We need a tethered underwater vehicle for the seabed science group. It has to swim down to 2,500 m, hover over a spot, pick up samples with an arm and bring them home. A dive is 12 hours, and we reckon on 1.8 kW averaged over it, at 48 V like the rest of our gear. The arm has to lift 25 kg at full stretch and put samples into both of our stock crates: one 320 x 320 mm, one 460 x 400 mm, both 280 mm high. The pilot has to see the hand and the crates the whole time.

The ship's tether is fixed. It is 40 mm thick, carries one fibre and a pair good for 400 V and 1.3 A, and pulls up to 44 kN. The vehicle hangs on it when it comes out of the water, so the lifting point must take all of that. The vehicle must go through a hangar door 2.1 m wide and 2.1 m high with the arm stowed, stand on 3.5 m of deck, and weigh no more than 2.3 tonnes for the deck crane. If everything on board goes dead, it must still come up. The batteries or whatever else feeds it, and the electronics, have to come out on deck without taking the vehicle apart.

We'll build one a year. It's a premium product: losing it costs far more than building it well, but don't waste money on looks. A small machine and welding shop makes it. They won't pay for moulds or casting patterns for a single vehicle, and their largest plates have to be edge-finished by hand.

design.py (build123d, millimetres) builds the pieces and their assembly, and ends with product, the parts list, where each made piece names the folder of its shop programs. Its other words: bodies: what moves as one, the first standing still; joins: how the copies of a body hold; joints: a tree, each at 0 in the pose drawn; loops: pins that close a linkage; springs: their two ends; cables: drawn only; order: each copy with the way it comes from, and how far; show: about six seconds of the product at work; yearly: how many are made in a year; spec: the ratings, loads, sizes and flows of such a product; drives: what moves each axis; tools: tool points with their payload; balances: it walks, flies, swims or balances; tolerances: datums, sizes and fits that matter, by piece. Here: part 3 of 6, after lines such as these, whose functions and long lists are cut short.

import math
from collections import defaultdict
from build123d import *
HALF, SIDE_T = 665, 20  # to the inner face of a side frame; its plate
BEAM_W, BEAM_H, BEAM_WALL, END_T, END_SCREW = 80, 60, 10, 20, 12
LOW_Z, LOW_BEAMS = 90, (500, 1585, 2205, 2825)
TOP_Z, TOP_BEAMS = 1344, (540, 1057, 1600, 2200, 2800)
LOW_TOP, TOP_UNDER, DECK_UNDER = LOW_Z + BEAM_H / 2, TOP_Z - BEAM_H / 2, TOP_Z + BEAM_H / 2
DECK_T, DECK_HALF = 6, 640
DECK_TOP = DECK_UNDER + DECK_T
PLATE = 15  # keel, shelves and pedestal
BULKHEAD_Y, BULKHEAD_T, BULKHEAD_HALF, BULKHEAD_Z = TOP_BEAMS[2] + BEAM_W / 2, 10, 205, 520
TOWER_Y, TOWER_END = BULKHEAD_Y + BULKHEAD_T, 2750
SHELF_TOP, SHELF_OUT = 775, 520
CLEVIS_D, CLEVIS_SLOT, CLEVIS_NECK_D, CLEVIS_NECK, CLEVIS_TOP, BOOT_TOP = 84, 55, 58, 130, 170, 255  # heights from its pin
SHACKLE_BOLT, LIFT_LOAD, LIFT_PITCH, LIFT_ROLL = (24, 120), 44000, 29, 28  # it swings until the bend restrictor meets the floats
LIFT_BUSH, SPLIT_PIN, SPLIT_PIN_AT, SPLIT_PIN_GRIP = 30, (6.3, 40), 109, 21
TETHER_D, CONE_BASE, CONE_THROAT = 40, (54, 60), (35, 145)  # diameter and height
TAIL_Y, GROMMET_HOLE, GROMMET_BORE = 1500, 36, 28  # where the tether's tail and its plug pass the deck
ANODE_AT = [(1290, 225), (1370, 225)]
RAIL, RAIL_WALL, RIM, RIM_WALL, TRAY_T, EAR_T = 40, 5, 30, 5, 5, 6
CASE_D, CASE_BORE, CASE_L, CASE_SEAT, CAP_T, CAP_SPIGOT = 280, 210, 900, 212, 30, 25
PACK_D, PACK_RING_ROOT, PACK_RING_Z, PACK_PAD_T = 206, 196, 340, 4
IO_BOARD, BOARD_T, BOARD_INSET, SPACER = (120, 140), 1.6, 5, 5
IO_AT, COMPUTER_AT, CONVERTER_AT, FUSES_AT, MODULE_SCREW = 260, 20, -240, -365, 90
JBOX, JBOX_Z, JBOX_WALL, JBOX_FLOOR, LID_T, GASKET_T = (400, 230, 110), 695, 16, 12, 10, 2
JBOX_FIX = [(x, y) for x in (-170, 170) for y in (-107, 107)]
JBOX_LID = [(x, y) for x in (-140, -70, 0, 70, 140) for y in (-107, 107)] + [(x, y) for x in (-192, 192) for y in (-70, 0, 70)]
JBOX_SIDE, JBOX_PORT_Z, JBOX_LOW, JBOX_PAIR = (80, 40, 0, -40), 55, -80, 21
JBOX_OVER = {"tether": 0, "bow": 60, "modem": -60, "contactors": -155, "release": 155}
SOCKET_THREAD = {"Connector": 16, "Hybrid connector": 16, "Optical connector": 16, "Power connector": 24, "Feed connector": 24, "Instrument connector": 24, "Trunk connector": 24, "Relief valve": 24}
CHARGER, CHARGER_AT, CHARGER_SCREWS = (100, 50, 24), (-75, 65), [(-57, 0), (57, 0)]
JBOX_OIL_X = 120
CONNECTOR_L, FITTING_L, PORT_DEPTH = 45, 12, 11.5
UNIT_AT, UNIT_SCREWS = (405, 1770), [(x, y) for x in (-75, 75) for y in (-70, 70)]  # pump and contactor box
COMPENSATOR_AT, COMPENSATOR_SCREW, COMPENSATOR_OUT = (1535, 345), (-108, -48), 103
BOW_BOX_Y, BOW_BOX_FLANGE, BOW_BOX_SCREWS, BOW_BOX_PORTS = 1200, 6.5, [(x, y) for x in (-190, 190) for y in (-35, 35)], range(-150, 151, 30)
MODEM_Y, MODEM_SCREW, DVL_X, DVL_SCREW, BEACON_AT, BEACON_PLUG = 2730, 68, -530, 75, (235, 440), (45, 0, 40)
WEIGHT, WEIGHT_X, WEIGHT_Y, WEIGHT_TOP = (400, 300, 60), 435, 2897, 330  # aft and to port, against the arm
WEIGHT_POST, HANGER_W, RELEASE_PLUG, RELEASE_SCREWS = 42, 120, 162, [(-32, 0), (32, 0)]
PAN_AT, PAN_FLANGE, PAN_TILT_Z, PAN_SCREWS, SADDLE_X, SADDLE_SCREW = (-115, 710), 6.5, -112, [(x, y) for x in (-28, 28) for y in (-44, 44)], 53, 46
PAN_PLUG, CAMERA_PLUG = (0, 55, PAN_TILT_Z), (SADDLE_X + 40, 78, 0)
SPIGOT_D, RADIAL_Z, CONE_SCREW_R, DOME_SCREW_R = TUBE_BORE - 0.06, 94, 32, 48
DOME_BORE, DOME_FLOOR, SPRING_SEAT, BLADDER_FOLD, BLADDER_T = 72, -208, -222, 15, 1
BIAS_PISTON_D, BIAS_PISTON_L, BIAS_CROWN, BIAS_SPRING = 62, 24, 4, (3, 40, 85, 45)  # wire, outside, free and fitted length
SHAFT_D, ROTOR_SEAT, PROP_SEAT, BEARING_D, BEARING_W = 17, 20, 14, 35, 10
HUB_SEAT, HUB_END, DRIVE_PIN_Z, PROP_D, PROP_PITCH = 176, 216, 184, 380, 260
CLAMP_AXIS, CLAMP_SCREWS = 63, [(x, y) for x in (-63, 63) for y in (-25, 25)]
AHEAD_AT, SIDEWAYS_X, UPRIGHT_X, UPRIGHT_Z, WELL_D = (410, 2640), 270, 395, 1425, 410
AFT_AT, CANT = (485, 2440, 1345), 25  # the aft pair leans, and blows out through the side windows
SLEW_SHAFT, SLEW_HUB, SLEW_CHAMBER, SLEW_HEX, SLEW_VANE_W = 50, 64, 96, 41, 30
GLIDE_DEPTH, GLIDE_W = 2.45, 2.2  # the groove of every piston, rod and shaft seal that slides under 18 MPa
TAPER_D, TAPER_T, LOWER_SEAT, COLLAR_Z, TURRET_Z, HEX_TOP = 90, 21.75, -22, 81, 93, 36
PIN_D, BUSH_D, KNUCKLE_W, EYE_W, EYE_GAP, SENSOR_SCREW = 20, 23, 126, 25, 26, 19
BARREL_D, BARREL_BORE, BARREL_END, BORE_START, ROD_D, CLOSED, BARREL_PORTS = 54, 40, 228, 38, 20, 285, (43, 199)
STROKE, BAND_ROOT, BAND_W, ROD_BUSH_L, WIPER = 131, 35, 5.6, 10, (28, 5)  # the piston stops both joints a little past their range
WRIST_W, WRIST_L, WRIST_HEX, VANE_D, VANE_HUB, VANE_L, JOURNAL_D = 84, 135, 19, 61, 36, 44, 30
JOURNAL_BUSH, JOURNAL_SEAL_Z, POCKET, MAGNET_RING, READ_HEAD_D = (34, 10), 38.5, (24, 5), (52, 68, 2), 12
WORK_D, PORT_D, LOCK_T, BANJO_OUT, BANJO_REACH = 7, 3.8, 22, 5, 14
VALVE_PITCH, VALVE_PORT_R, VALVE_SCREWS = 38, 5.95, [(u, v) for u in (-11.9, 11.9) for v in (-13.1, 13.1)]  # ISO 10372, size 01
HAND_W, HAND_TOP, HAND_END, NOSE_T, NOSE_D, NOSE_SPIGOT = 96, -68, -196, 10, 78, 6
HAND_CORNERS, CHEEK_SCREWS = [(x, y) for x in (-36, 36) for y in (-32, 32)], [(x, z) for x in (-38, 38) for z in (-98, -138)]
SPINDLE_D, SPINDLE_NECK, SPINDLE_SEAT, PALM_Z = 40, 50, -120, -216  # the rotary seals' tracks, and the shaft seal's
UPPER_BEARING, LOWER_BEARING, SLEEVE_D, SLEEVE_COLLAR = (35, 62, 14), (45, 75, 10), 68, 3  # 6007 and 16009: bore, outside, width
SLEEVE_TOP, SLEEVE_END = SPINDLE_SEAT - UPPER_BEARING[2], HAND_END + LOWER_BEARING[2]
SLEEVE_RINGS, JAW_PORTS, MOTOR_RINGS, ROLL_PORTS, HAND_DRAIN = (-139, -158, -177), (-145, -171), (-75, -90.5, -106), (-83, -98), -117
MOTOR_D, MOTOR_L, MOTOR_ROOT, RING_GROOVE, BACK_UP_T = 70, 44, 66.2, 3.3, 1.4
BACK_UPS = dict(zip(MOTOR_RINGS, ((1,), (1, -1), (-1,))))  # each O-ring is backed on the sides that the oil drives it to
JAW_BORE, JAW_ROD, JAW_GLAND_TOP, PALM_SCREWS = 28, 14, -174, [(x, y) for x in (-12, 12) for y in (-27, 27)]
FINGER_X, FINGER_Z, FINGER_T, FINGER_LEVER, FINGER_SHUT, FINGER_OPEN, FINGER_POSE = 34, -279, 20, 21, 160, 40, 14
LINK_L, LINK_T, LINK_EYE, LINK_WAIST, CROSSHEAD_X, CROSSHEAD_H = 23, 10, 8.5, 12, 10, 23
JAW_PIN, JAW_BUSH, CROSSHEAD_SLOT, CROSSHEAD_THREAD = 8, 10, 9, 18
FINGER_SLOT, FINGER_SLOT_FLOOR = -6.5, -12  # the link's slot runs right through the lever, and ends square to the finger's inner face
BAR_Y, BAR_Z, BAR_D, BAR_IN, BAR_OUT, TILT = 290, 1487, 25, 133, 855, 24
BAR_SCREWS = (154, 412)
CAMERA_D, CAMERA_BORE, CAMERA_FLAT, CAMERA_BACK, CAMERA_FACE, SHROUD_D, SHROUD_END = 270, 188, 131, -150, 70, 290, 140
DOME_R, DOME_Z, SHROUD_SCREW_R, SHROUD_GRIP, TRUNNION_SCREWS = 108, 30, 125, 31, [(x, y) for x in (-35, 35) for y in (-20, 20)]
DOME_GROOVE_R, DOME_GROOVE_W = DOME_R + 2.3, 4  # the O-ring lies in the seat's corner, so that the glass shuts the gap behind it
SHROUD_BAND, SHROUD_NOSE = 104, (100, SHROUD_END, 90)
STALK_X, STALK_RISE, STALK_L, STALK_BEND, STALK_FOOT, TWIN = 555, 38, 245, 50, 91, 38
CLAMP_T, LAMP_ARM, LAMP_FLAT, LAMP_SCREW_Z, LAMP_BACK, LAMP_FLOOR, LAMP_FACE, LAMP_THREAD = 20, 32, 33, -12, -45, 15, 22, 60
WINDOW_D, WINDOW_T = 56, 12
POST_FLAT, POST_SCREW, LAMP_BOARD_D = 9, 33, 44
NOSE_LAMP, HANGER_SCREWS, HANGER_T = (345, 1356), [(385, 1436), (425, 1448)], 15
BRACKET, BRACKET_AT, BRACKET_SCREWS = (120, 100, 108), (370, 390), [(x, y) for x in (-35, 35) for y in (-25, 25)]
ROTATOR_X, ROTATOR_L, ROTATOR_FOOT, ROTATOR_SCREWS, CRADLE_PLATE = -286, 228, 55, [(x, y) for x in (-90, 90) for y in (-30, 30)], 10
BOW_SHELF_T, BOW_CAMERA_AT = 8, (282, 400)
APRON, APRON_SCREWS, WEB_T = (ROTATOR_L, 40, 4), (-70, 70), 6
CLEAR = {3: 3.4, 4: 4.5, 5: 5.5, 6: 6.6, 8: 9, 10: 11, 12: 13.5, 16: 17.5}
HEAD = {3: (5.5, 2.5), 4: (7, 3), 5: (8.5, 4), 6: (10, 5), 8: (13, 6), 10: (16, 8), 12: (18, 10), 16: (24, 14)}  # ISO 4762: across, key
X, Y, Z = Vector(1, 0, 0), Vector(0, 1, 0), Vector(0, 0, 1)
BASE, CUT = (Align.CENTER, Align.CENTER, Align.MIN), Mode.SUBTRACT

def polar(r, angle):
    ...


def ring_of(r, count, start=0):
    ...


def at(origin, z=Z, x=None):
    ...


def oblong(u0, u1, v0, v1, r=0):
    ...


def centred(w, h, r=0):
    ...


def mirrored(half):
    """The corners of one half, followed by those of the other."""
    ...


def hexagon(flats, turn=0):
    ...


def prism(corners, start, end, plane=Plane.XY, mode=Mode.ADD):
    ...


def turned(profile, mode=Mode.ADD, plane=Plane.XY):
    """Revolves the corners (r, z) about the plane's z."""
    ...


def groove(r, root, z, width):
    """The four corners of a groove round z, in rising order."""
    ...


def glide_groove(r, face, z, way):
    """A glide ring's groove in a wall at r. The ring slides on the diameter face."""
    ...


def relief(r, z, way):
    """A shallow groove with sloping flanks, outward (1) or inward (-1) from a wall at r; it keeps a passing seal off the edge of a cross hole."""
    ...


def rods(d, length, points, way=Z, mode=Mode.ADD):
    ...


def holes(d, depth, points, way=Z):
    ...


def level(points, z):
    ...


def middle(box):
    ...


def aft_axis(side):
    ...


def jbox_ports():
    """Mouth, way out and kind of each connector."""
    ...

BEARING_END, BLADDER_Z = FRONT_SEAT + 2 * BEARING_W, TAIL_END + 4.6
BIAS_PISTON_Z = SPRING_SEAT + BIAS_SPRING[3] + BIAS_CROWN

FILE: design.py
def make_roll_spindle():
    """It grows in steps toward the palm: the lower bearing clears the seals' tracks, and the seals clear the circlip's groove and ride up a 15 degree cone."""
    r, neck, lower, upper, flange, bore = SPINDLE_D / 2, SPINDLE_NECK / 2, LOWER_BEARING[0] / 2, UPPER_BEARING[0] / 2, PALM_Z + 8, JAW_BORE / 2
    with BuildPart() as spindle:
        turned([(0, -142), (bore, -142), *relief(bore, JAW_PORTS[1], 1)[::-1], (bore, PALM_Z + 4.5), (bore + 0.5, PALM_Z + 3), (bore + 2.2, PALM_Z + 3), (bore + 2.2, PALM_Z), (35, PALM_Z), (35, flange),
                (neck, flange), (neck, HAND_END - 1.5), (neck - 0.7, HAND_END), (lower, HAND_END), (lower, SLEEVE_END - 0.8), (lower - 0.3, SLEEVE_END),
                (r, SLEEVE_END), *[c for z in sorted(JAW_PORTS) for c in relief(r, z, -1)], (r, SLEEVE_TOP - 3.1), (r - 0.7, SLEEVE_TOP - 0.5),
                (upper, SLEEVE_TOP - 0.5), *groove(upper, 16.5, SPINDLE_SEAT + 0.8, 1.6), (upper, -115.8), (upper - 0.5, -115), (0, -115)])
        prism(hexagon(WRIST_HEX), -115, -96)
        holes(5, 8, level(PALM_SCREWS, PALM_Z))
        holes(3, 8, [(0, r, z) for z in JAW_PORTS], -Y)
    return spindle.part


def make_oil_sleeve():
    """Feeds the jaw's piston through the turning spindle, and spaces the bearings' outer rings; with a gallery between seals on both sides, it may lie any way round.
    It is hard anodised all over, which insulates it from the bearings; only its glide rings touch the spindle."""
    r, bore, collar, levels = SLEEVE_D / 2 - 0.02, SPINDLE_D / 2 + 0.05, LOWER_BEARING[1] / 2 - 0.5, sorted(SLEEVE_RINGS + JAW_PORTS)
    outside = [c for z in levels for c in groove(r, 32, z, RING_GROOVE)]
    inside = [c for z in levels for c in (glide_groove(bore, SPINDLE_D, z, 1) if z in SLEEVE_RINGS else groove(bore, 22, z, 3))]
    with BuildPart() as sleeve:
        turned([(r - 0.5, SLEEVE_TOP), (r, SLEEVE_TOP - 0.5), *outside[::-1], (r, SLEEVE_END + SLEEVE_COLLAR), (collar, SLEEVE_END + SLEEVE_COLLAR), (collar, SLEEVE_END), (33, SLEEVE_END), (33, SLEEVE_END + 1),
                (bore, SLEEVE_END + 1), *inside, (bore, SLEEVE_TOP - 1), (28, SLEEVE_TOP - 1), (28, SLEEVE_TOP)])
        holes(2.5, 14, [(r, 0, z) for z in JAW_PORTS], -X)
        holes(4.2, SLEEVE_TOP - SLEEVE_END, [(-25.8, 0, SLEEVE_END)])  # joins the two bearings' oil
    return sleeve.part


def finger_pin(opened):
    """Where a finger's link pin lies, x and z."""
    u, v = polar(FINGER_LEVER, FINGER_SHUT + opened)
    return FINGER_X + u, FINGER_Z + v


def crosshead_z(opened):
    x, z = finger_pin(opened)
    return z + math.sqrt(LINK_L**2 - (x - CROSSHEAD_X) ** 2)


JAW_PISTON_TOP = 82  # above the crosshead
JAW_PISTON_L, JAW_SEAL_Z = 15, JAW_PISTON_TOP - 6  # the piston stops on the gland a degree past the range, with its seal short of the port


def make_jaw_piston():
    r, piston, top = JAW_ROD / 2 - 0.02, JAW_BORE / 2 - 0.04, JAW_PISTON_TOP
    with BuildPart() as rod:
        turned([(0, -15.3), (5.2, -15.3), (6, -14.5), (6, -2.5), (5.25, -2.5), (5.25, 0), (r - 0.4, 0), (r, 1), (r, top - JAW_PISTON_L), (piston, top - JAW_PISTON_L), *glide_groove(piston, JAW_BORE, JAW_SEAL_Z, -1), (piston, top - 0.6), (piston - 0.6, top), (0, top)])
        holes(4, 5, level(ring_of(7.5, 2), top), -Z)  # for the pin spanner that screws it into the crosshead
    return rod.part


def make_jaw_gland():
    r, bore = JAW_BORE / 2 - 0.03, JAW_ROD / 2 + 0.03
    with BuildPart() as gland:
        turned([(bore, PALM_Z), (r + 2, PALM_Z), (r + 2, PALM_Z + 3), (r, PALM_Z + 3), *groove(r, 12, JAW_GLAND_TOP - 6, 3.3), (r, JAW_GLAND_TOP - 0.6), (r - 0.6, JAW_GLAND_TOP), (bore + 0.5, JAW_GLAND_TOP), (bore, JAW_GLAND_TOP - 0.5),
                *glide_groove(bore, JAW_ROD, PALM_Z + 8, 1)[::-1]])
    return gland.part


def make_palm():
    with BuildPart() as palm:
        prism(centred(88, 70, 13), PALM_Z - 8, PALM_Z)
        for s in (-1, 1):
            prism(mirrored([(44, FINGER_Z - 11, 10), (44, PALM_Z - 8)]), *sorted((s * (FINGER_T / 2 + 0.2), s * 21)), Plane.XZ)
        holes(JAW_ROD + 1, 8, [(0, 0, PALM_Z)], -Z)
        holes(CLEAR[5], 8, level(PALM_SCREWS, PALM_Z), -Z)
        holes(JAW_PIN, 42, [(s * FINGER_X, -21, FINGER_Z) for s in (-1, 1)], Y)
    return palm.part


def make_finger():
    with BuildPart() as finger:
        prism([(11, 11, 10), (-27.5, 16, 7), (-27.5, -1, 7), (-9, -8, 6), (-9, -34, 14), (-33.5, -60), (-33.5, -80), (-26, -80, 5), (11, -42, 30)], -FINGER_T / 2, FINGER_T / 2)
        prism(oblong(-40, FINGER_SLOT, -LINK_T / 2 - 0.2, LINK_T / 2 + 0.2, 3.1), -20, -FINGER_SLOT_FLOOR, Plane.XZ, CUT)
        holes(JAW_BUSH, FINGER_T, [(0, 0, -FINGER_T / 2)])
        holes(JAW_PIN, FINGER_T, [(*polar(FINGER_LEVER, FINGER_SHUT), -FINGER_T / 2)])
    return finger.part


def make_toggle_link():
    with BuildPart() as link:
        with BuildSketch():
            with Locations((0, 0), (LINK_L, 0)):
                Circle(LINK_EYE)
            Rectangle(LINK_L, LINK_WAIST, align=(Align.MIN, Align.CENTER))
            fillet([v for v in vertices() if abs(v.Y) > 1], 10)
        extrude(amount=LINK_T / 2, both=True)
        holes(JAW_BUSH, LINK_T, [(0, 0, -LINK_T / 2), (LINK_L, 0, -LINK_T / 2)])
    return link.part


def make_crosshead():
    """The palm holds it while the piston's rod is screwed home in it, with thread lock."""
    with BuildPart() as head:
        prism(oblong(-CROSSHEAD_X - LINK_EYE, CROSSHEAD_X + LINK_EYE, -LINK_EYE, CROSSHEAD_H, 5), -FINGER_T / 2, FINGER_T / 2)
        prism(centred(40, 2 * CROSSHEAD_SLOT), -LINK_T / 2 - 0.2, LINK_T / 2 + 0.2, mode=CUT)
        holes(JAW_PIN, FINGER_T, [(s * CROSSHEAD_X, 0, -FINGER_T / 2) for s in (-1, 1)])
        holes(12, CROSSHEAD_THREAD, [(0, CROSSHEAD_H, 0)], -Y)
    return head.part


# ---------------------------------------------------------------- light bar, camera and lamps

CAMERA_FLOOR, CAMERA_SCREWS, CAMERA_ANODE = CAMERA_BACK + 45, [(x, -40) for x in (-60, 60)], (70, 0)


def make_camera_housing():
    r, bore, well = CAMERA_D / 2, CAMERA_BORE / 2, DOME_R + 0.2
    with BuildPart() as housing:
        turned([(0, CAMERA_BACK), (r + 5, CAMERA_BACK, 12), (r + 5, CAMERA_BACK + 24), (r, CAMERA_BACK + 29), (r, CAMERA_FACE), (well + 1, CAMERA_FACE), (well, CAMERA_FACE - 3), (well, DOME_Z + DOME_GROOVE_W), (DOME_GROOVE_R, DOME_Z + DOME_GROOVE_W), (DOME_GROOVE_R, DOME_Z), (bore, DOME_Z), (bore, CAMERA_FLOOR), (0, CAMERA_FLOOR)])
        for s in (-1, 1):
            prism(oblong(s * CAMERA_FLAT, s * 150, -60, 60), -60, 60, mode=CUT)
            holes(6, 16, [(s * CAMERA_FLAT, y, z) for z, y in TRUNNION_SCREWS], -s * X)
        holes(6, 18, level(ring_of(SHROUD_SCREW_R, 6, 30), CAMERA_FACE), -Z)
        holes(6, 16, level(CAMERA_SCREWS, CAMERA_FLOOR), -Z)
        holes(13, 45, [(0, 60, CAMERA_BACK)])
        holes(16, 20, [(0, 60, CAMERA_BACK)])
        holes(6, 10, [(*CAMERA_ANODE, CAMERA_BACK)])
    return housing.part


def make_camera_shroud():
    """Its cone keeps the dome on its seat until the sea presses it there."""
    r, lip, cone, front = SHROUD_D / 2, CAMERA_D / 2 + 0.3, (DOME_R + 0.15) * math.sqrt(2) + DOME_Z, SHROUD_END - 9
    with BuildPart() as shroud:
        turned([(lip, CAMERA_FACE - 8), (r, CAMERA_FACE - 8, 3), (r, SHROUD_BAND, 3), (r - 6, SHROUD_BAND), SHROUD_NOSE, (0, SHROUD_END), (0, front), (cone - front, front), (cone - CAMERA_FACE, CAMERA_FACE), (lip, CAMERA_FACE)])
        prism(centred(190, 90, 45), CAMERA_FACE, SHROUD_END, mode=CUT)
        holes(CLEAR[6], SHROUD_GRIP, level(ring_of(SHROUD_SCREW_R, 6, 30), CAMERA_FACE))
        holes(19, 60, level(ring_of(SHROUD_SCREW_R, 6, 30), CAMERA_FACE + SHROUD_GRIP))
    return shroud.part


def make_camera_trunnion():
    bore, screw = BAR_D / 2 + 0.05, BAR_SCREWS[0] - CAMERA_FLAT
    with BuildPart() as trunnion:
        turned([(bore, 0), (55, 0), (55, 9), (54, 10), (22, 10), (22, 34), (21, 35), (bore + 0.5, 35), (bore, 34.5)])
        holes(CLEAR[6], 10, TRUNNION_SCREWS)
        holes(6, 44, [(0, 22, screw)], -Y)
        holes(CLEAR[6], 22, [(0, 22, screw)], -Y)
    return trunnion.part


def make_light_bar():
    with BuildPart() as bar:
        turned(oblong(BAR_D / 2 - 2.5, BAR_D / 2, BAR_IN, BAR_OUT))
        holes(6.1, BAR_D, [(0, BAR_D / 2, x) for x in BAR_SCREWS], -Y)
    return bar.part

def make_lamp_stalk():
    with BuildPart() as stalk:
        with BuildLine():
            FilletPolyline((STALK_FOOT, 0), (0, 0), (0, STALK_L - TWIN), radius=STALK_BEND)
        with BuildSketch(Plane.YZ.offset(STALK_FOOT)):
            Circle(BAR_D / 2)
            Circle(BAR_D / 2 - 2.5, mode=CUT)
        sweep()
    return stalk.part


def make_stalk_web():
    """Carries the stalk's line on, past its bend, down to the bar."""
    r = BAR_D / 2
    with BuildPart() as web:
        prism(oblong(-r, STALK_BEND - 5, r + 0.5 - TWIN, STALK_BEND - 15, 1), -WEB_T / 2, WEB_T / 2)
        holes(2 * (STALK_BEND + r), WEB_T, [(STALK_BEND, STALK_BEND, -WEB_T / 2)])
        holes(10, WEB_T, [(12, -12, -WEB_T / 2)])
    return web.part


def make_lamp_post():
    r, spigot = BAR_D / 2, BAR_D / 2 - 2.65
    with BuildPart() as post:
        turned([(0, -20), (spigot - 1, -20), (spigot, -19), (spigot, 0), (r, 0), (r, POST_SCREW + 11), (r - 1, POST_SCREW + 12), (0, POST_SCREW + 12)])
        for s in (-1, 1):
            prism(oblong(s * POST_FLAT, s * 20, -20, 20), 5, 50, mode=CUT)
        holes(CLEAR[6], BAR_D, [(-r, 0, POST_SCREW)], X)
    return post.part


def make_twin_clamp():
    with BuildPart() as clamp:
        prism(centred(TWIN + 36, 36, 18), 0, CLAMP_T)
        holes(BAR_D + 0.05, CLAMP_T, [(-TWIN / 2, 0), (TWIN / 2, 0)])
        prism(centred(TWIN, 5), 0, CLAMP_T, mode=CUT)
        holes(6, 36, [(0, 18, CLAMP_T / 2)], -Y)
        holes(CLEAR[6], 18, [(0, 18, CLAMP_T / 2)], -Y)
    return clamp.part


def make_lamp_clamp():
    with BuildPart() as clamp:
        prism([(-31, -13, 3), (-14, -13, 6), (-8, -19, 12), (8, -19, 20), (LAMP_ARM + 11, -10, 9), (LAMP_ARM + 11, 10, 9), (8, 19, 20), (-8, 19, 12), (-14, 13, 6), (-31, 13, 3)], 0, CLAMP_T)
        holes(BAR_D + 0.05, CLAMP_T, [(0, 0)])
        prism(oblong(-35, 0, -2.5, 2.5), 0, CLAMP_T, mode=CUT)
        holes(CLEAR[6], CLAMP_T, [(LAMP_ARM, 0)])
        holes(5, 26, [(-22, 13, CLAMP_T / 2)], -Y)
        holes(CLEAR[5], 13, [(-22, 13, CLAMP_T / 2)], -Y)
    return clamp.part


def make_lamp_body():
    """The window bears on the land inside the O-ring, against which the sea presses the ring."""
    thread = LAMP_THREAD / 2
    with BuildPart() as body:
        turned([(8, LAMP_BACK), (36, LAMP_BACK, 23), (36, 6), (thread - 1.3, 6), (thread - 1.3, 9), (thread, 9), (thread, LAMP_FACE - 3), (thread - 1.4, LAMP_FACE - 1.6), (25.5, LAMP_FACE - 1.6), (25.5, LAMP_FACE), (22.5, LAMP_FACE), (22.5, LAMP_FLOOR),
                (4, LAMP_FLOOR), (4, LAMP_BACK + 20), (8, LAMP_BACK + 20)])
        prism(oblong(LAMP_FLAT, 40, -40, 40), LAMP_BACK, 6, mode=CUT)
        holes(6, 16, [(LAMP_FLAT, 0, LAMP_SCREW_Z)], -X)
    return body.part


def make_lamp_bezel():
    thread, bore, lip = LAMP_THREAD / 2, WINDOW_D / 2 + 0.2, LAMP_FACE + WINDOW_T
    with BuildPart() as bezel:
        turned([(thread, 10), (thread + 0.3, 10), (thread + 0.3, 7), (32.5, 7), (32.5, lip + 2), (30.5, lip + 4), (24, lip + 4), (23, lip + 2), (23, lip), (bore, lip), (bore, LAMP_FACE + 1), (thread + 0.3, LAMP_FACE + 1), (thread + 0.3, LAMP_FACE - 3), (thread, LAMP_FACE - 3)])
    return bezel.part


def make_lamp_board():
    with BuildPart() as board:
        rods(LAMP_BOARD_D, BOARD_T, [(0, 0)])
    return board.part


def make_bar_hanger():
    (y0, z0), (y1, z1) = [(y - BAR_Y, z - BAR_Z) for y, z in HANGER_SCREWS]
    with BuildPart() as hanger:
        prism([(-30, 30, 26), (-30, -26, 26), (y0 - 4, z0 - 15, 14), (y1 + 16, z1 - 13, 12), (y1 + 16, z1 + 16, 12), (20, 30, 26)], 0, HANGER_T)
        holes(BAR_D + 0.2, HANGER_T, [(0, 0)])
        holes(8, HANGER_T, [(y0, z0), (y1, z1)])
    return hanger.part


def make_bar_bracket():
    w, deep, h = BRACKET
    with BuildPart() as bracket:
        prism(centred(w, deep, 6), 0, h)
        prism(oblong(12 - w / 2, w / 2 - 12, 14, h - 14, 16), 12 - deep / 2, deep / 2, Plane.XZ, CUT)
        holes(50, w, [(-w / 2, -5, h / 2)], X)
        holes(50, 12, [(0, deep / 2, h / 2)], -Y)
        holes(8, h, BRACKET_SCREWS)
    return bracket.part


def make_rotator_cradle():
    x, y, end = -BRACKET_AT[0] - ROTATOR_X, BRACKET_AT[1] - BAR_Y, ROTATOR_L / 2
    with BuildPart() as cradle:
        prism([(x - 60, -52, 8), (end, -52, 8), (end, 52, 8), (x + 60, 52, 12), (x + 60, y + 50, 8), (x - 60, y + 50, 8)], 0, CRADLE_PLATE)
        holes(CLEAR[8], CRADLE_PLATE, ROTATOR_SCREWS + [(x + u, y + v) for u, v in BRACKET_SCREWS])
        holes(28, CRADLE_PLATE, [(u, 0) for u in (-50, 0, 50)])
        holes(4, 12, [(u, -52, CRADLE_PLATE / 2) for u in APRON_SCREWS], Y)
    return cradle.part


def make_rotator_apron():
    length, height, thick = APRON
    with BuildPart() as apron:
        prism(oblong(-length / 2, length / 2, 0, height, 5), 0, thick)
        holes(18, thick, [(42 * k, 22) for k in range(-2, 3)])
        holes(CLEAR[4], thick, [(u, CRADLE_PLATE / 2) for u in APRON_SCREWS])
    return apron.part


def make_bar_block():
    y, foot = BRACKET_AT[1] - BAR_Y, TOP_UNDER + BRACKET[2] - BAR_Z
    with BuildPart() as block:
        prism([(-28, 28, 26), (-28, -30, 26), (y - 50, foot, 10), (y + 45, foot), (y + 45, foot + 25, 4), (y - 45, foot + 25, 9), (28, 28, 26)], -15, 15)
        holes(BAR_D + 0.2, 30, [(0, 0, -15)])
        holes(CLEAR[8], 30, [(y + v, foot, 0) for v in (-25, 25)], Y)
    return block.part


# ---------------------------------------------------------------- standard parts


def make_cap_screw(d, length):
    across, key = HEAD[d]
    with BuildPart() as screw:
        turned([(0, -length), (d / 2 - 0.5, -length), (d / 2, 0.5 - length), (d / 2, 0), (across / 2, 0), (across / 2, 0.9 * d), (across / 2 - 0.1 * d, d), (0, d)])
        prism(hexagon(key), 0.45 * d, d, mode=CUT)
    return screw.part


def make_button_screw(d, length):
    with BuildPart() as screw:
        turned([(0, -length), (d / 2 - 0.5, -length), (d / 2, 0.5 - length), (d / 2, 0), (0.95 * d, 0), (0.95 * d, 0.08 * d), (0.86 * d, 0.22 * d), (0.38 * d, 0.55 * d), (0, 0.55 * d)])
        prism(hexagon(0.6 * d), 0.15 * d, d, mode=CUT)
    return screw.part


def make_sunk_screw(d, length):
    with BuildPart() as screw:
        turned([(0, -length), (0.4 * d, -length), (d / 2, 0.1 * d - length), (d / 2, -0.62 * d), (1.12 * d, 0), (0, 0)])
        prism(hexagon(2 * d / 3), -0.44 * d, 0, mode=CUT)
    return screw.part


def make_set_screw(d, length):
    with BuildPart() as screw:
        turned([(0, -length), (0.4 * d, -length), (d / 2, 0.1 * d - length), (d / 2, 0), (0, 0)])
        prism(hexagon(d / 2), -0.65 * d, 0, mode=CUT)
    return screw.part


def make_stud(d, length):
    with BuildPart() as stud:
        turned([(0, -length), (0.45 * d, -length), (d / 2, 0.05 * d - length), (d / 2, 0), (0, 0)])
    return stud.part


def make_shackle_bolt():
    d, length = SHACKLE_BOLT
    with BuildPart() as bolt:
        turned([(0, -length), (d / 2 - 2, -length), (d / 2, 2 - length), (d / 2, 0), (0, 0)])
        prism(hexagon(1.5 * d), 0, 15)
        holes(SPLIT_PIN[0], d, [(-d / 2, 0, -SPLIT_PIN_AT)], X)
    return bolt.part


def make_split_pin():
    """ISO 1234: half-round wire, its eye above z = 0, its legs bent apart behind the bolt."""
    wire, gap, eye, neck, spread = 5.8, 0.05, 2.9, 6.5, 60
    flare = math.degrees(math.acos((neck + gap) / (neck + eye)))
    with BuildPart() as pin:
        with BuildLine(Plane.XZ) as path:
            leg = Line((gap, 0), (gap, -SPLIT_PIN_GRIP))
            bend = JernArc(leg @ 1, (0, -1), wire, spread)
            PolarLine(bend @ 1, SPLIT_PIN[1] - leg.length - bend.length, direction=bend % 1)
            foot = JernArc((gap, 0), (0, 1), neck, -flare)
            JernArc(foot @ 1, foot % 1, eye, 90 + flare)
        with BuildSketch():
            Circle(wire / 2)
            split(bisect_by=Plane.YZ.offset(gap))
        sweep(path=path.line)
        mirror(about=Plane.YZ)
    return pin.part


def make_lock_nut(d, flats, body, height):
    with BuildPart() as nut:
        prism(hexagon(flats), 0, body)
        turned([(0, body), (0.47 * flats, body), (0.4 * flats, height), (0, height)])
        holes(d, height, [(0, 0)])
    return nut.part


def make_ring(bore, outside, height):
    with BuildPart() as ring:
        turned(oblong(bore / 2, outside / 2, 0, height))
    return ring.part


def make_back_up_ring():
    """Cut through on a slant, so that it opens to pass over the cartridge."""
    with BuildPart() as ring:
        turned(oblong(MOTOR_ROOT / 2, MOTOR_D / 2, 0, BACK_UP_T))
        with Locations(Location((MOTOR_D / 2, 0, BACK_UP_T / 2), (30, 0, 0))):
            Box(8, 8, 0.1, mode=CUT)
    return ring.part


def make_bush(bore, outside, length):
    r = outside / 2
    with BuildPart() as bush:
        turned([(bore / 2, 0), (r - 0.3, 0), (r, 0.8), (r, length - 0.8), (r - 0.3, length), (bore / 2, length)])
    return bush.part


def make_grommet():
    r, bore = GROMMET_HOLE / 2, GROMMET_BORE / 2
    with BuildPart() as grommet:
        turned([(bore, -3), (r + 4, -3, 1), (r + 4, 0), (r, 0), (r, DECK_T), (r + 1.5, DECK_T), (r - 0.5, DECK_T + 3), (bore, DECK_T + 3)])
    return grommet.part


def make_tube_plug():
    r = BAR_D / 2 - 2.5
    with BuildPart() as plug:
        turned([(1.5, 0), (r - 0.5, 0), (r + 0.5, 3), (r + 0.5, 12), (1.5, 12)])
    return plug.part


def make_rail_buffer():
    inside = RAIL - 2 * RAIL_WALL
    with BuildPart() as buffer:
        prism(centred(inside + 0.6, inside + 0.6, 2), -16, 0)
        prism(centred(RAIL, RAIL, 3), 0, 4)
        turned([(0, 4), (17, 4), (16, 16, 4), (0, 16)])
        holes(8, 32, [(0, 0, -16)])
    return buffer.part


def make_dowel(d, length):
    with BuildPart() as pin:
        turned([(0, 0), (0.4 * d, 0), (d / 2, 0.1 * d), (d / 2, length - 0.1 * d), (0.4 * d, length), (0, length)])
    return pin.part


def make_round(d, length):
    with BuildPart() as piece:
        rods(d, length, [(0, 0)])
    return piece.part


def make_o_ring(bore, cord):
    with BuildPart() as ring:
        Torus((bore + cord) / 2, cord / 2)
    return ring.part


def make_glide_ring(face, way):
    """A PTFE ring, and behind it the O-ring that presses it on."""
    r, thick, cord, preload = face / 2, 0.9, 1.78, 0.3
    with BuildPart() as ring:
        turned(oblong(r - way * preload, r + way * thick, -0.9, 0.9))
        Torus(r + way * (thick + cord / 2 - 0.05), cord / 2)
    return ring.part


def make_wear_band():
    with BuildPart() as band:
        turned(oblong(BAND_ROOT / 2, BARREL_BORE / 2 - 0.03, 0.1 - BAND_W / 2, BAND_W / 2 - 0.1))
        prism(oblong(0, BARREL_BORE, -1, 1), -BAND_W, BAND_W, mode=CUT)
    return band.part


def make_wiper():
    r, (d, h) = ROD_D / 2, WIPER
    with BuildPart() as wiper:
        turned([(r + 1, 0), (d / 2 - 0.3, 0), (d / 2, 0.5), (d / 2, h), (r + 2, h), (r + 0.6, h + 2), (r - 0.3, h + 2), (r + 1, h - 2)])
    return wiper.part


def make_journal_bush():
    bore, (d, length) = JOURNAL_D / 2 + 0.005, JOURNAL_BUSH
    with BuildPart() as bush:
        turned([(bore + 0.5, 0), (d / 2, 0), (d / 2, length - 0.8), (d / 2 - 0.4, length), (bore, length), (bore, 1)])
    return bush.part


def make_circlip(root, thick, width, lug):
    """DIN 471, sprung into its groove; the gap is at -y."""
    r, gap = root / 2, 0.9 * lug
    with BuildPart() as clip:
        with BuildSketch():
            with Locations((0, 0.2 * width)):
                Circle(r + 0.8 * width)
            with Locations((0, -0.6 * r)):
                Rectangle(gap + 2 * lug, r + lug, align=(Align.CENTER, Align.MAX))
            Circle(r + lug, mode=Mode.INTERSECT)
            Circle(r, mode=CUT)
            Rectangle(gap, r + 2 * lug, align=(Align.CENTER, Align.MAX), mode=CUT)
        extrude(amount=thick)
    return clip.part


def make_shaft_seal(d, outside, w):
    """Its open side, with the garter spring, is at +z."""
    r, h = d / 2, (outside - d) / 2
    with BuildPart() as seal:
        turned([(r + 0.93 * h, 0), (r + h, 0.1 * w), (r + h, 0.9 * w), (r + 0.93 * h, w), (r + 0.75 * h, w), (r + 0.72 * h, 0.28 * w), (r + 0.3 * w, 0.28 * w), (r + 0.4 * w, 0.66 * w), (r + 0.3 * w, 0.95 * w), (r + 0.23 * w, 0.95 * w), (r, 0.72 * w), (r + 0.2 * w, 0.28 * w), (r + 0.22 * w, 0)])
    return seal.part


def make_flanged_bush():
    with BuildPart() as bush:
        turned([(PIN_D / 2 + 0.02, -10), (BUSH_D / 2 - 0.3, -10), (BUSH_D / 2, -9.4), (BUSH_D / 2, 0), (15, 0), (15, 1.5), (PIN_D / 2 + 0.02, 1.5)])
    return bush.part


def make_taper_outer_ring():
    with BuildPart() as ring:
        turned([(36.75, 0), (TAPER_D / 2, 0, 1.5), (TAPER_D / 2, 17), (41.62, 17)])
    return ring.part


def make_taper_inner_ring():
    bore = SLEW_SHAFT / 2 - 0.01
    with BuildPart() as ring:
        turned([(bore, 1.75), (29.5, 1.75), (29.5, 4), (28.5, 4), (31.6, 18), (35, 18), (35, TAPER_T), (bore, TAPER_T, 1.5)])
        with Locations(*[Rot(0, 0, 18 * k) * Pos(35, 0, 11.15) * Rot(0, 14.12, 0) for k in range(20)]):
            Cone(4.48, 4.92, 13.6)
    return ring.part


def make_slew_nut():
    with BuildPart() as nut:
        turned([(SLEW_SHAFT / 2, 0), (30.5, 0), (35, 3), (35, 14), (SLEW_SHAFT / 2, 14)])
        with PolarLocations(35, 4):
            Box(5, 6, 14, align=BASE, mode=CUT)
    return nut.part


def connector(d, stud, flats, body=None):
    """A bulkhead socket, with its keyed plug and locking sleeve on."""
    thread, r = d / 2, (body or d) / 2
    with BuildPart() as socket:
        turned([(0, -stud), (thread - 1, -stud), (thread, 1 - stud), (thread, 7), (r + 1, 7), (r + 1, 10), (r + 4, 10), (r + 4, 30), (r + 1, 32), (thread - 1, CONNECTOR_L), (0, CONNECTOR_L)])
        prism(hexagon(flats), 0, 7)
    return socket.part


STUD = {16: 12, 24: 16}


def make_connector():
    return connector(16, STUD[16], 21)


def make_power_connector():
    return connector(24, STUD[24], 30)


def make_feed_connector():
    return connector(24, STUD[24], 30, 26)


def make_instrument_connector():
    return connector(24, STUD[24], 41, 36)


def make_trunk_connector():
    return connector(24, STUD[24], 46, 42)


def make_optical_connector():
    return connector(16, STUD[16], 19, 15)


def make_hybrid_connector():
    return connector(16, STUD[16], 22, 17)


def screw_plug(d, stud):
    with BuildPart() as plug:
        turned([(0, -stud), (d / 2, -stud), (d / 2, 0), (0.75 * d, 0), (0.75 * d, 4), (0, 4)])
        prism(hexagon(d / 2), 0, 4, mode=CUT)
    return plug.part


def make_fill_plug():
    return screw_plug(8, 8)


def make_relief_valve():
    return screw_plug(24, STUD[24])


def fitting(d, stud, flats, bore):
    with BuildPart() as nipple:
        turned([(0, -stud), (d / 2, -stud), (d / 2, FITTING_L), (0, FITTING_L)])
        prism(hexagon(flats), 0, 5)
        holes(bore, FITTING_L + stud, [(0, 0, -stud)])
    return nipple.part


def make_cylinder_fitting():
    return fitting(6, 5.8, 10, 3)


def make_hose_fitting():
    return fitting(8, 8, 11, 3)


def make_banjo_fitting():
    """Crimped on its hose, which leaves along x; its bolt takes a hexagon key."""
    with BuildPart() as banjo:
        turned([(0, -8), (4, -8), (4, 0), (7, 0, 1), (7, 10, 1), (6, 10), (6, 14), (0, 14)])
        rods(6, BANJO_REACH, [(0, 0, BANJO_OUT)], X)
        prism(hexagon(5), 10, 14, mode=CUT)
        holes(3.5, 15.5, [(0, 0, -8)])
        holes(3, BANJO_REACH, [(0, 0, BANJO_OUT)], X)
    return banjo.part


def make_supply_fitting():
    return fitting(16, STUD[16], 21, 7)


def make_gallery_plug():
    with BuildPart() as plug:
        turned([(0, -10), (7, -10), (8, -9), (8, 0), (0, 0)])
        prism(hexagon(8), -5, 0, mode=CUT)
    return plug.part


# ---------------------------------------------------------------- bought units


def make_thruster_stator():
    with BuildPart() as stator:
        turned([(26, -64), (29, -64), (29, -75, 3), (44, -75, 3), (44, -64), (SPIGOT_D / 2, -64), (SPIGOT_D / 2, 57), (44, 57), (44, 68, 3), (29, 68, 3), (29, 57), (26, 57)])
    return stator.part


def make_thruster_rotor():
    with BuildPart() as rotor:
        turned(oblong(ROTOR_SEAT / 2 + 0.03, 25.3, -68, 61))
    return rotor.part


def make_bladder():
    """Its fold rolls between the dome's bore and the piston."""
    bore, piston, crown, t = DOME_BORE / 2, BIAS_PISTON_D / 2, BIAS_PISTON_Z - BLADDER_Z, BLADDER_T
    fold = (bore - piston) / 2
    with BuildPart() as bladder:
        turned([(42.7, 0.2), (bore - t, 0.2, 1), (bore - t, t - BLADDER_FOLD, fold - t), (piston + t, t - BLADDER_FOLD, fold - t), (piston + t, crown + t, 3 + t), (0, crown + t),
                (0, crown), (piston, crown, 3), (piston, -BLADDER_FOLD, fold), (bore, -BLADDER_FOLD, fold), (bore, -1.8), (42.7, -1.8)])
    return bladder.part


def make_bias_spring():
    wire, outside, _, fitted = BIAS_SPRING
    return make_ring(outside - 2 * wire, outside, fitted)


def propeller(hand):
    foot, plane = HUB_SEAT - 3, 198
    with BuildPart() as prop:
        turned([(0, foot), (37, foot), (22, HUB_END), (0, HUB_END)])
        for turn in (0, 120, 240):
            sections = []
            for r, chord, thick in ((18, 30, 12), (60, 40, 9), (105, 42, 6.5), (150, 32, 4.5), (PROP_D / 2, 10, 2)):
                pitch = min(math.degrees(math.atan(PROP_PITCH / (2 * math.pi * r))), 50)
                with BuildSketch(Plane(Rot(0, 0, turn) * at((r, 0, plane), X, Y))) as blade:
                    Ellipse(chord / 2, thick / 2, rotation=hand * pitch)
                sections.append(blade.sketch)
            loft(sections)
        holes(PROP_SEAT, 50, [(0, 0, foot)])
        holes(SHAFT_D + 0.5, 3, [(0, 0, foot)])
        prism(centred(26, 4.1), foot, DRIVE_PIN_Z + 2.2, mode=CUT)
    return prop.part


def make_right_propeller():
    return propeller(1)


def make_left_propeller():
    return propeller(-1)


PACK_END = CASE_L / 2 - CAP_SPIGOT - 0.85 * PACK_PAD_T


def make_battery_pack():
    """Twelve layers of seventy 18650 cells in a sleeve; monitor, fuse and terminals lie in the hollow of one end. Two rubber rings centre it, clear of the hull."""
    r = PACK_D / 2
    with BuildPart() as pack:
        turned([(0, -PACK_END), (r, -PACK_END), *[c for s in (-1, 1) for c in groove(r, PACK_RING_ROOT / 2, s * PACK_RING_Z, 9)], (r, PACK_END), (90, PACK_END), (90, PACK_END - 30), (0, PACK_END - 30)])
    return pack.part


def module(length, height):
    with BuildPart() as box:
        prism(centred(2 * MODULE_SCREW + 14, length, 4), 0, 3)
        prism(centred(150, length, 4), 3, height)
        holes(CLEAR[5], 3, [(-MODULE_SCREW, 0), (MODULE_SCREW, 0)])
    return box.part


def make_computer():
    return module(200, 58)


def make_converter():
    return module(180, 40)


def make_fuse_block():
    return module(50, 30)


def make_charger():
    with BuildPart() as charger:
        prism(centred(CHARGER[0] + 28, CHARGER[1], 4), 0, 3)
        prism(centred(*CHARGER[:2], 4), 3, CHARGER[2])
        holes(CLEAR[4], 3, CHARGER_SCREWS)
    return charger.part


def make_terminal_block():
    with BuildPart() as block:
        prism(centred(320, 60, 3), 0, 5)
        with GridLocations(20, 0, 14, 1):
            Box(17, 50, 40, align=BASE)
        holes(CLEAR[4], 5, [(-150, 0), (150, 0)])
    return block.part


def unit_foot():
    prism(centred(180, 170, 12), 0, 10)
    holes(CLEAR[8], 10, UNIT_SCREWS)


PUMP_COMMAND = (0, -75, 225)


def make_hydraulic_unit():
    with BuildPart() as unit:
        unit_foot()
        turned([(0, 10), (72, 10), (72, 190), (76, 190), (76, 205), (58, 205), (58, 290, 10), (0, 290)])
        rods(20, 75, [(x, 0, 250) for x in (-30, 0, 30)], -Y)  # current, pressure, return
        rods(14, 75, [(x, 0, 272) for x in (-15, 15)], -Y)  # drain, compensator
        rods(16, 30, [PUMP_COMMAND], Y)
        prism(oblong(-22, 22, 40, 80, 4), 215, 260)  # the unloading valve, and its coil
        rods(22, 26, [(0, 66, 260)])
    return unit.part


CONTACTOR_PORTS, RETURN_PORT_Z, CONTROL_PORT = (-42, -14, 14, 42), 55, (0, -55, 170)


def make_contactor_box():
    with BuildPart() as box:
        unit_foot()
        prism(centred(130, 170, 6), 10, 30)
        prism(centred(180, 110, 6), 10, 30)
        prism(centred(130, 170, 6), 30, 145)
        prism(centred(180, 110, 6), 30, 145)
        rods(24, 45, [(-60, y, 90) for y in CONTACTOR_PORTS] + [(-60, CONTACTOR_PORTS[0], RETURN_PORT_Z)], -X)
        rods(30, 12, [(0, 0, 145)])  # the isolating plug
        rods(20, 25, [CONTROL_PORT], -Z)
    return box.part


def make_compensator():
    with BuildPart() as compensator:
        turned([(0, -130), (62, -130, 8), *[c for z in COMPENSATOR_SCREW for c in groove(62, 63, z, 12)], *groove(62, 60, 35, 5), (62, 70), (54, 74), *groove(54, 52, 98, 5), (54, 125, 8), (12, 125), (12, 140), (0, 140)])
        prism(oblong(50, COMPENSATOR_OUT, -20, 20), -120, 0)
        holes(8, 24, [(COMPENSATOR_OUT, 0, z) for z in COMPENSATOR_SCREW], -X)
    return compensator.part


def make_bow_junction_box():
    with BuildPart() as box:
        prism(centred(404, 100, 8), -BOW_BOX_FLANGE, 0)
        prism(centred(350, 100, 8), -95, -BOW_BOX_FLANGE)
        rods(18, 25, [(x, -50, -80) for x in BOW_BOX_PORTS], -Y)
        rods(18, 400, [(-200, 0, -80)], X)
        rods(20, 25, [(s * JBOX_OVER["bow"], 50, -80) for s in (-1, 1)], Y)  # beacon, trunk
        holes(CLEAR[6], BOW_BOX_FLANGE, BOW_BOX_SCREWS, -Z)
    return box.part


def make_optical_modem():
    with BuildPart() as modem:
        turned([(0, 0), (80, 0), (80, 8), (55, 8), (55, 290, 50), (0, 290)])
        rods(20, 75, [(0, 0, 50)], Y)
        holes(CLEAR[6], 8, [(-MODEM_SCREW, 0), (MODEM_SCREW, 0)])
    return modem.part


def make_doppler_log():
    with BuildPart() as log:
        turned([(0, -75), (45, -75), (62, -55), (62, 85, 6), (10, 85), (10, 100), (0, 100)])
        prism(oblong(-90, 90, 66, 76), -25, 25)
        prism(oblong(-30, 30, 50, 66), -25, 25)
        holes(CLEAR[10], 10, [(s * DVL_SCREW, 66, 0) for s in (-1, 1)], Y)
    return log.part


def make_beacon():
    with BuildPart() as beacon:
        turned([(0, 0), (30, 0), (30, 225), (34, 228), (34, 315, 6), (0, 315)])
        rods(14, 25, [BEACON_PLUG], -X)
        holes(8, 18, [(-15, 0), (15, 0)])
    return beacon.part


def make_weight_release():
    with BuildPart() as release:
        prism(centred(84, 40, 10), 0, 8)
        turned([(0, 8), (20, 8), (20, 150, 5), (7, 150), (7, RELEASE_PLUG), (0, RELEASE_PLUG)])
        holes(12.1, 15, [(0, 0)])
        holes(CLEAR[6], 8, RELEASE_SCREWS)
    return release.part


def make_release_stud():
    with BuildPart() as stud:
        turned([(0, -PLATE - 20), (5, -PLATE - 20), (6, -PLATE - 19), (6, 15), (0, 15)])
    return stud.part


def make_bend_restrictor():
    neck, bore = CLEVIS_NECK_D / 2 + 0.05, TETHER_D / 2 + 0.25
    with BuildPart() as boot:
        turned([(neck, CLEVIS_NECK), (38, CLEVIS_NECK), (37, CLEVIS_TOP + 5, 100), (26, BOOT_TOP, 2), (bore, BOOT_TOP), (bore, CLEVIS_TOP), (neck, CLEVIS_TOP)])
    return boot.part


def make_stud_anode(d, height, thread, stud):
    """Zinc, cast on a stainless stud that bites into the housing's bare thread."""
    with BuildPart() as anode:
        turned([(0, -stud), (thread / 2 - 0.5, -stud), (thread / 2, 0.5 - stud), (thread / 2, 0), (d / 2, 0), (d / 2 - 1, height, 3), (0, height)])
        for s in (-1, 1):
            prism(oblong(s * (d / 2 - 3), s * d, -d, d), height / 2, height, mode=CUT)
    return anode.part


def make_anode():
    apart = (ANODE_AT[1][0] - ANODE_AT[0][0]) / 2
    with BuildPart() as anode:
        prism(centred(130, 44, 22), 0, 18)
        holes(CLEAR[8], 18, [(-apart, 0), (apart, 0)])
    return anode.part


def make_angle_sensor():
    with BuildPart() as sensor:
        turned([(0, 0), (25, 0), (25, 3), (14, 3), (14, 10, 2), (0, 10)])
        holes(CLEAR[4], 3, [(-SENSOR_SCREW, 0), (SENSOR_SCREW, 0)])
    return sensor.part


def make_valve():
    """It brings the four O-rings of its face."""
    with BuildPart() as valve:
        prism(centred(33, 35, 4), 0, 10)
        prism(centred(33, 18, 2), 10, 24)
        turned([(0, 24), (8.5, 24), (8.5, 50, 2), (0, 50)])
        holes(CLEAR[4], 10, VALVE_SCREWS)
    return valve.part


def make_lock_valve():
    """A sandwich plate under the valve, with the four O-rings of its face."""
    with BuildPart() as plate:
        prism(centred(33, 35, 2), 0, LOCK_T)
        holes(CLEAR[4], LOCK_T, VALVE_SCREWS)
        holes(PORT_D, LOCK_T, ring_of(VALVE_PORT_R, 4))
    return plate.part


def make_roll_motor():
    """A cartridge: its two ports are galleries between three O-rings with back-up rings."""
    r, foot, backed = MOTOR_D / 2, HAND_TOP - MOTOR_L, BACK_UPS | dict.fromkeys(ROLL_PORTS, ())
    grooves = [c for z, sides in sorted(backed.items()) for c in groove(r, MOTOR_ROOT / 2, z + sum(sides) * BACK_UP_T / 2, RING_GROOVE + len(sides) * BACK_UP_T)]
    with BuildPart() as case:
        prism(centred(84, 78, 5), HAND_TOP, HAND_TOP + 6)
        turned([(0, foot), (r, foot), *grooves, (r, HAND_TOP), (0, HAND_TOP)])
        holes(34.1, 30, [(0, 0, foot)])
        holes(CLEAR[5], 6, level(HAND_CORNERS, HAND_TOP))
    return case.part


def make_roll_motor_output():
    with BuildPart() as output:
        rods(34, 29.9, [(0, 0, HAND_TOP - MOTOR_L)])
        prism(hexagon(WRIST_HEX + 0.05), HAND_TOP - MOTOR_L, -96, mode=CUT)
    return output.part


def make_tilt_rotator():
    end = ROTATOR_L / 2
    with BuildPart() as case:
        half = [(50, end - 16), (49, end - 16), (49, end - 14), (53, end - 14, 1), (53, end, 2), (20.05, end)]
        turned(half + [(c[0], -c[1], *c[2:]) for c in reversed(half)])
        for angle in range(0, 181, 36):  # the end caps' screws
            rods(7, 4, [(*polar(51, angle), s * (end - 7)) for s in (-1, 1)], Vector(*polar(1, angle)))
        prism(oblong(-40, 40, -ROTATOR_FOOT, -28), 8 - end, end - 8)
        holes(8, 18, [(y, -ROTATOR_FOOT, x) for x, y in ROTATOR_SCREWS], Y)
        rods(18, 70, [(0, 0, -10)], -X)
        holes(40.1, ROTATOR_L, [(0, 0, -end)])
    return case.part


def make_tilt_rotator_output():
    end, screw = ROTATOR_L / 2, BAR_SCREWS[1] + ROTATOR_X
    with BuildPart() as output:
        turned([(BAR_D / 2 + 0.05, -end), (20, -end), (20, end + 0.2), (22, end + 0.2), (22, end + 24), (BAR_D / 2 + 0.05, end + 24)])
        holes(6, 44, [(0, 22, screw)], -Y)
        holes(CLEAR[6], 22, [(0, 22, screw)], -Y)
    return output.part


def make_camera_dome():
    with BuildPart() as dome:
        Sphere(DOME_R)
        Sphere(CAMERA_BORE / 2, mode=CUT)
        split(bisect_by=Plane.XY)
    return dome.part


def make_camera_head():
    with BuildPart() as head:
        prism(centred(150, 104, 20), 0, 5)
        prism(centred(170, 56, 5), 5, 110)
        rods(46, 48, [(x, 0, 110) for x in (-58, 0, 58)])
        holes(CLEAR[6], 5, CAMERA_SCREWS)
    return head.part


def make_pan_base():
    with BuildPart() as base:
        prism(centred(76, 106, 8), -PAN_FLANGE, 0)
        rods(44, 40, [(0, 0)], -Z)
        holes(CLEAR[5], PAN_FLANGE, PAN_SCREWS, -Z)
    return base.part


def make_pan_head():
    with BuildPart() as head:
        rods(70, -PAN_TILT_Z - 13, [(0, 0, -13)], -Z)
        rods(72, 90, [(-45, 0, PAN_TILT_Z)], X)
        rods(18, PAN_PLUG[1], [PAN_PLUG], -Y)
        holes(44.1, 40.1, [(0, 0)], -Z)
        holes(30.1, 30.1, [(45, 0, PAN_TILT_Z)], -X)
    return head.part


def make_pan_saddle():
    with BuildPart() as saddle:
        rods(30, 32, [(SADDLE_X - 6, 0, 0)], -X)
        prism(centred(110, 44, 10), SADDLE_X - 6, SADDLE_X, Plane.YZ)
        holes(CLEAR[5], 6, [(SADDLE_X, s * SADDLE_SCREW, 0) for s in (-1, 1)], -X)
    return saddle.part


def make_utility_camera():
    with BuildPart() as camera:
        turned([(0, -78), (8, -78), (8, -60), (31, -60, 5), (31, 48), (38, 52), (38, 80), (34, 80), (28, 64), (0, 70)])
        prism(oblong(-40, -20, -14, 14), -56, 52)
        holes(5, 14, [(-40, 0, s * SADDLE_SCREW) for s in (-1, 1)], X)
    return camera.part


# ---------------------------------------------------------------- placing

PLACES, BODIES, STANDARD = defaultdict(list), defaultdict(list), {}
ORDER, JOINS, JOINTS, LOOPS, DRIVES, SPRINGS, CABLES, THRUSTERS, BATTERIES = [], [], [], [], [], [], [], [], []
HERE = Location()
SCREWS = {"Cap": "ISO4762", "Button": "ISO7380", "Sunk": "ISO10642", "Set": "ISO4026"}


def listed(vector):
    return [round(v, 4) for v in vector]


def join(one, others, kind):
    JOINS.extend([one, other, kind] for other in ([others] if isinstance(others, str) else others))


class Bench:
    """Places pieces in a frame of its own, on one body, and writes down the steps of assembly."""

    def __init__(self, place=HERE, body="frame", steps=ORDER):
        self.place, self.body, self.steps = place, body, steps

    def on(self, place=HERE, body=None):
        return Bench(self.place * place, body or self.body, self.steps)

    def aside(self, place=HERE, body=None):
        return Bench(self.place * place, body or self.body, [])

    def point(self, *p):
        return Plane(self.place).from_local_coords(Vector(*p))

    def way(self, v):
        return self.point(v) - self.point(0, 0, 0)

    def copy(self, piece, place=HERE, body=None):
        PLACES[piece].append(self.place * place)
        name = f"{piece}-{len(PLACES[piece])}"
        BODIES[body or self.body].append(name)
        return name

    def step(self, names, *moves):
        """The moves lead from the pieces' place outward."""
        step = {"put": names}
        if len(moves) == 1:
            step.update({"from": listed(self.way(moves[0]).normalized()), "travel": round(moves[0].length, 1)})
        elif moves:
            step["path"] = [listed(self.way(move)) for move in moves]
        self.steps.append(step)

    def put(self, piece, place=HERE, *moves, body=None):
        name = self.copy(piece, place, body)
        self.step([name], *moves)
        return name

    def several(self, piece, places, *moves):
        names = [self.copy(piece, place) for place in places]
        self.step(names, *moves)
        return names

    def fit(self, group, name, *moves):
        name = f"{name} {1 + sum(step.get('group', '').rpartition(' ')[0] == name for step in ORDER)}"
        ORDER.append({"group": name, "steps": group.steps})
        self.step(["@" + name], *moves)

    def standard(self, piece, bought, places, *moves):
        STANDARD[piece] = {"bought": bought, "material": "stainless steel 316", "finish": "stainless steel"}
        return self.several(piece, places, *moves)

    def screws(self, d, length, points, way=Z, kind="Cap", travel=None, lock=False):
        """A4-80. The heads bear at the points and face the way; those that turn or shake are set with thread lock."""
        return self.standard(f"{kind} screw M{d}x{length}" + ", thread lock" * lock, f"{SCREWS[kind]} M{d}x{length}", [at(p, way) for p in points], way * (travel or length + 5))

    def dowel(self, d, length, middle, way):
        return self.standard(f"Dowel {d}x{length}", f"ISO2338 {d}x{length}", [at(Vector(middle) - way * length / 2, way)], way * (length + 5))[0]

    def o_ring(self, bore, cord, z, move):
        STANDARD[f"O-ring {bore}x{cord}"] = {"bought": f"ORING {bore}x{cord}", "material": "rubber NBR", "finish": "black rubber"}
        return self.put(f"O-ring {bore}x{cord}", Pos(0, 0, z), move)

    def glide_ring(self, face, way, z, move):
        piece = f"Glide ring for {'shaft' if way > 0 else 'bore'} {face}"
        STANDARD[piece] = {"bought": f"PTFE glide ring with nitrile O-ring, 30 MPa, groove {face} x {face + 2 * way * GLIDE_DEPTH:g} x {GLIDE_W}", "material": "rubber NBR", "finish": "black rubber"}
        return self.put(piece, Pos(0, 0, z), move)

    def bearing(self, size, place, move, turning):
        rings = [self.copy(f"Bearing {size} outer ring", place), self.copy(f"Bearing {size} inner ring", place, turning)]
        self.step(rings, move)
        return rings

    def screw_in(self, piece, points, way):
        return self.several(piece, [at(p, way) for p in points], way * 40)

    def hinge(self, name, moves, axis=Z, span=None, spot=(0, 0, 0), **more):
        JOINTS.append({"name": name, "type": "hinge", "on": self.body, "moves": moves, "at": listed(self.point(spot)), "axis": listed(self.way(axis)), **({"range": list(span)} if span else {}), **more})

    def slide(self, name, moves, axis, span, **more):
        self.hinge(name, moves, axis, [round(v, 2) for v in span], **more)
        JOINTS[-1]["type"] = "slide"

    def loop(self, other, spot, axis):
        LOOPS.append({"between": [self.body, other], "at": listed(self.point(spot)), "axis": listed(self.way(axis))})

    def end(self, p, way):
        """A station of a cable."""
        return [self.body, listed(self.point(p)), listed(self.way(Vector(way)).normalized())]

    def run(self, radius, *corners):
        """The stations of a cable along straight runs with bends between them."""
        points = [Vector(c) for c in corners]
        legs = [(b - a).normalized() for a, b in zip(points, points[1:])]
        stations = [self.end(points[0], legs[0])]
        for corner, before, after in zip(points[1:], legs, legs[1:]):
            reach = radius * math.tan(math.radians(before.get_angle(after)) / 2)
            stations += [self.end(corner - before * reach, before), self.end(corner + after * reach, after)]
        return stations + [self.end(points[-1], legs[-1])]


def drive(joint, by, rated, peak, speed, brake=False):
    # The bar's rotator has a spring brake, and the seated checks of their lock valves hold the two cylinders without power.
    # Vanes and gerotor leak a little inside, and pan and tilt have only their worms: none of these counts as braked.
    DRIVES.append({"joint": joint, "by": list(by), "rated": rated, "peak": peak, "speed": speed, "brake": brake})


def cable(d, stations, finish="black rubber"):
    CABLES.append({"d": d, "finish": finish, "through": stations})


def upright(x, y=0, z=0):
    """For a plate drawn in y and z."""
    return at((x, y, z), X, Y)


def shelf_place(side, z, thick):
    return Pos(0, 0, z) if side > 0 else at((0, 0, z + thick), -Z, -X)


SIDES, vehicle = (1, -1), Bench()

# ---------------------------------------------------------------- assembly: frame


def weld_beam(bench, piece, y, z, *moves):
    beam = bench.put(piece, Pos(0, y, z), *moves)
    for s in SIDES:
        join(beam, bench.put("Beam end", upright(s * (HALF - END_T / 2) - END_T / 2, y, z), s * 30 * X), "weld")
    return beam


def beam_screws(side, places):
    vehicle.screws(12, 40, [(side * (HALF + SIDE_T), y, z + dz) for y, z in places for dz in (-END_SCREW, END_SCREW)], side * X)

def weld_core():
    keel = vehicle.put("Keel", upright(-PLATE / 2))
    low_beams = [weld_beam(vehicle, "Cradle beam", y, LOW_Z, -80 * Z) for y in LOW_BEAMS[2:]]
    join(keel, low_beams, "weld")
    post = vehicle.put("Weight post", at((WEIGHT_X, WEIGHT_Y - WEIGHT_POST, LOW_TOP), -Y, X), 40 * Z)
    join(post, [low_beams[1], vehicle.put("Weight ledge", Pos(WEIGHT_X, WEIGHT_Y, WEIGHT_TOP), 40 * Z)], "weld")
    beams = [weld_beam(vehicle, "Deck beam", y, TOP_Z, 80 * Z) for y in TOP_BEAMS[3:]]
    bulkhead = vehicle.put("Bulkhead", at((0, TOWER_Y, 0), -Y, X), -80 * Y)
    join(keel, beams + [bulkhead], "weld")
    beams.append(weld_beam(vehicle, "Deck beam", TOP_BEAMS[2], TOP_Z, -80 * Y))
    join(bulkhead, beams[2], "weld")
    cheeks = [vehicle.put("Lift cheek", upright((s - 0.5) * PLATE), s * 40 * X) for s in SIDES]
    deck = vehicle.put("Deck", Pos(0, 0, DECK_UNDER), 150 * Z)
    join(keel, cheeks, "weld")
    join(deck, cheeks, "weld")
    beams += [weld_beam(vehicle, "Deck beam", y, TOP_Z, -80 * Z) for y in TOP_BEAMS[:2]]
    join(deck, beams + [vehicle.put("Fin", upright(-PLATE / 2, 0, DECK_TOP), 80 * Z)], "weld")
    for s in SIDES:
        shelf = vehicle.put("Thruster shelf", shelf_place(s, SHELF_TOP - PLATE, PLATE), s * 700 * X)
        join(shelf, [keel, bulkhead], "weld")
        join(beams[3], vehicle.put("Bow shelf", shelf_place(s, TOP_UNDER - BOW_SHELF_T, BOW_SHELF_T), -80 * Z), "weld")
        join(beams[2], vehicle.put("Thruster plate", at((s * UPRIGHT_X, TOP_BEAMS[2] - BEAM_W / 2, UPRIGHT_Z), -Y, X), 160 * Z), "weld")
        across = Y.cross(aft_axis(s))
        place = at(Vector(s * AFT_AT[0], *AFT_AT[1:]) - across * s * (CLAMP_AXIS + PLATE / 2), across, Y)
        join(vehicle.put("Thruster strut", place, -120 * Z), beams[:2], "weld")


def seal_lid(bench, gasket, lid, z):
    """A flat gasket, squeezed by 15%."""
    bench.put(gasket, Pos(0, 0, z - 0.15), 70 * Z)
    bench.put(lid, Pos(0, 0, z + GASKET_T - 0.3), 70 * Z)
    return z + GASKET_T - 0.3


def fit_junction_box():
    box = vehicle.aside(at((0, BULKHEAD_Y, JBOX_Z), -Y, X))
    box.put("Junction box")
    box.put("Terminal block", Pos(0, 0, JBOX_FLOOR), 110 * Z)
    box.screws(4, 10, [(s * 150, 0, JBOX_FLOOR + 5) for s in SIDES], travel=110)
    charger = box.on(Pos(*CHARGER_AT, JBOX_FLOOR))
    charger.put("Charger", HERE, 110 * Z)
    charger.screws(4, 10, level(CHARGER_SCREWS, 3), travel=110)
    for out in (X, -X, Y, -Y):
        for piece in SOCKET_THREAD:
            mouths = [mouth for mouth, way, socket in jbox_ports() if way == out and socket == piece]
            if mouths:
                box.screw_in(piece, mouths, out)
    for piece, s in (("Hose fitting", -1), ("Fill plug", 1)):
        box.screw_in(piece, [(s * JBOX_OIL_X, JBOX[1] / 2, JBOX_PORT_Z)], Y)
    box.screws(6, 25, level(JBOX_LID, seal_lid(box, "Junction gasket", "Junction lid", JBOX[2]) + LID_T))
    vehicle.fit(box, "junction box", -200 * Y)
    vehicle.screws(8, 25, [(x, TOWER_Y, JBOX_Z + z) for x, z in JBOX_FIX], Y)
    return box
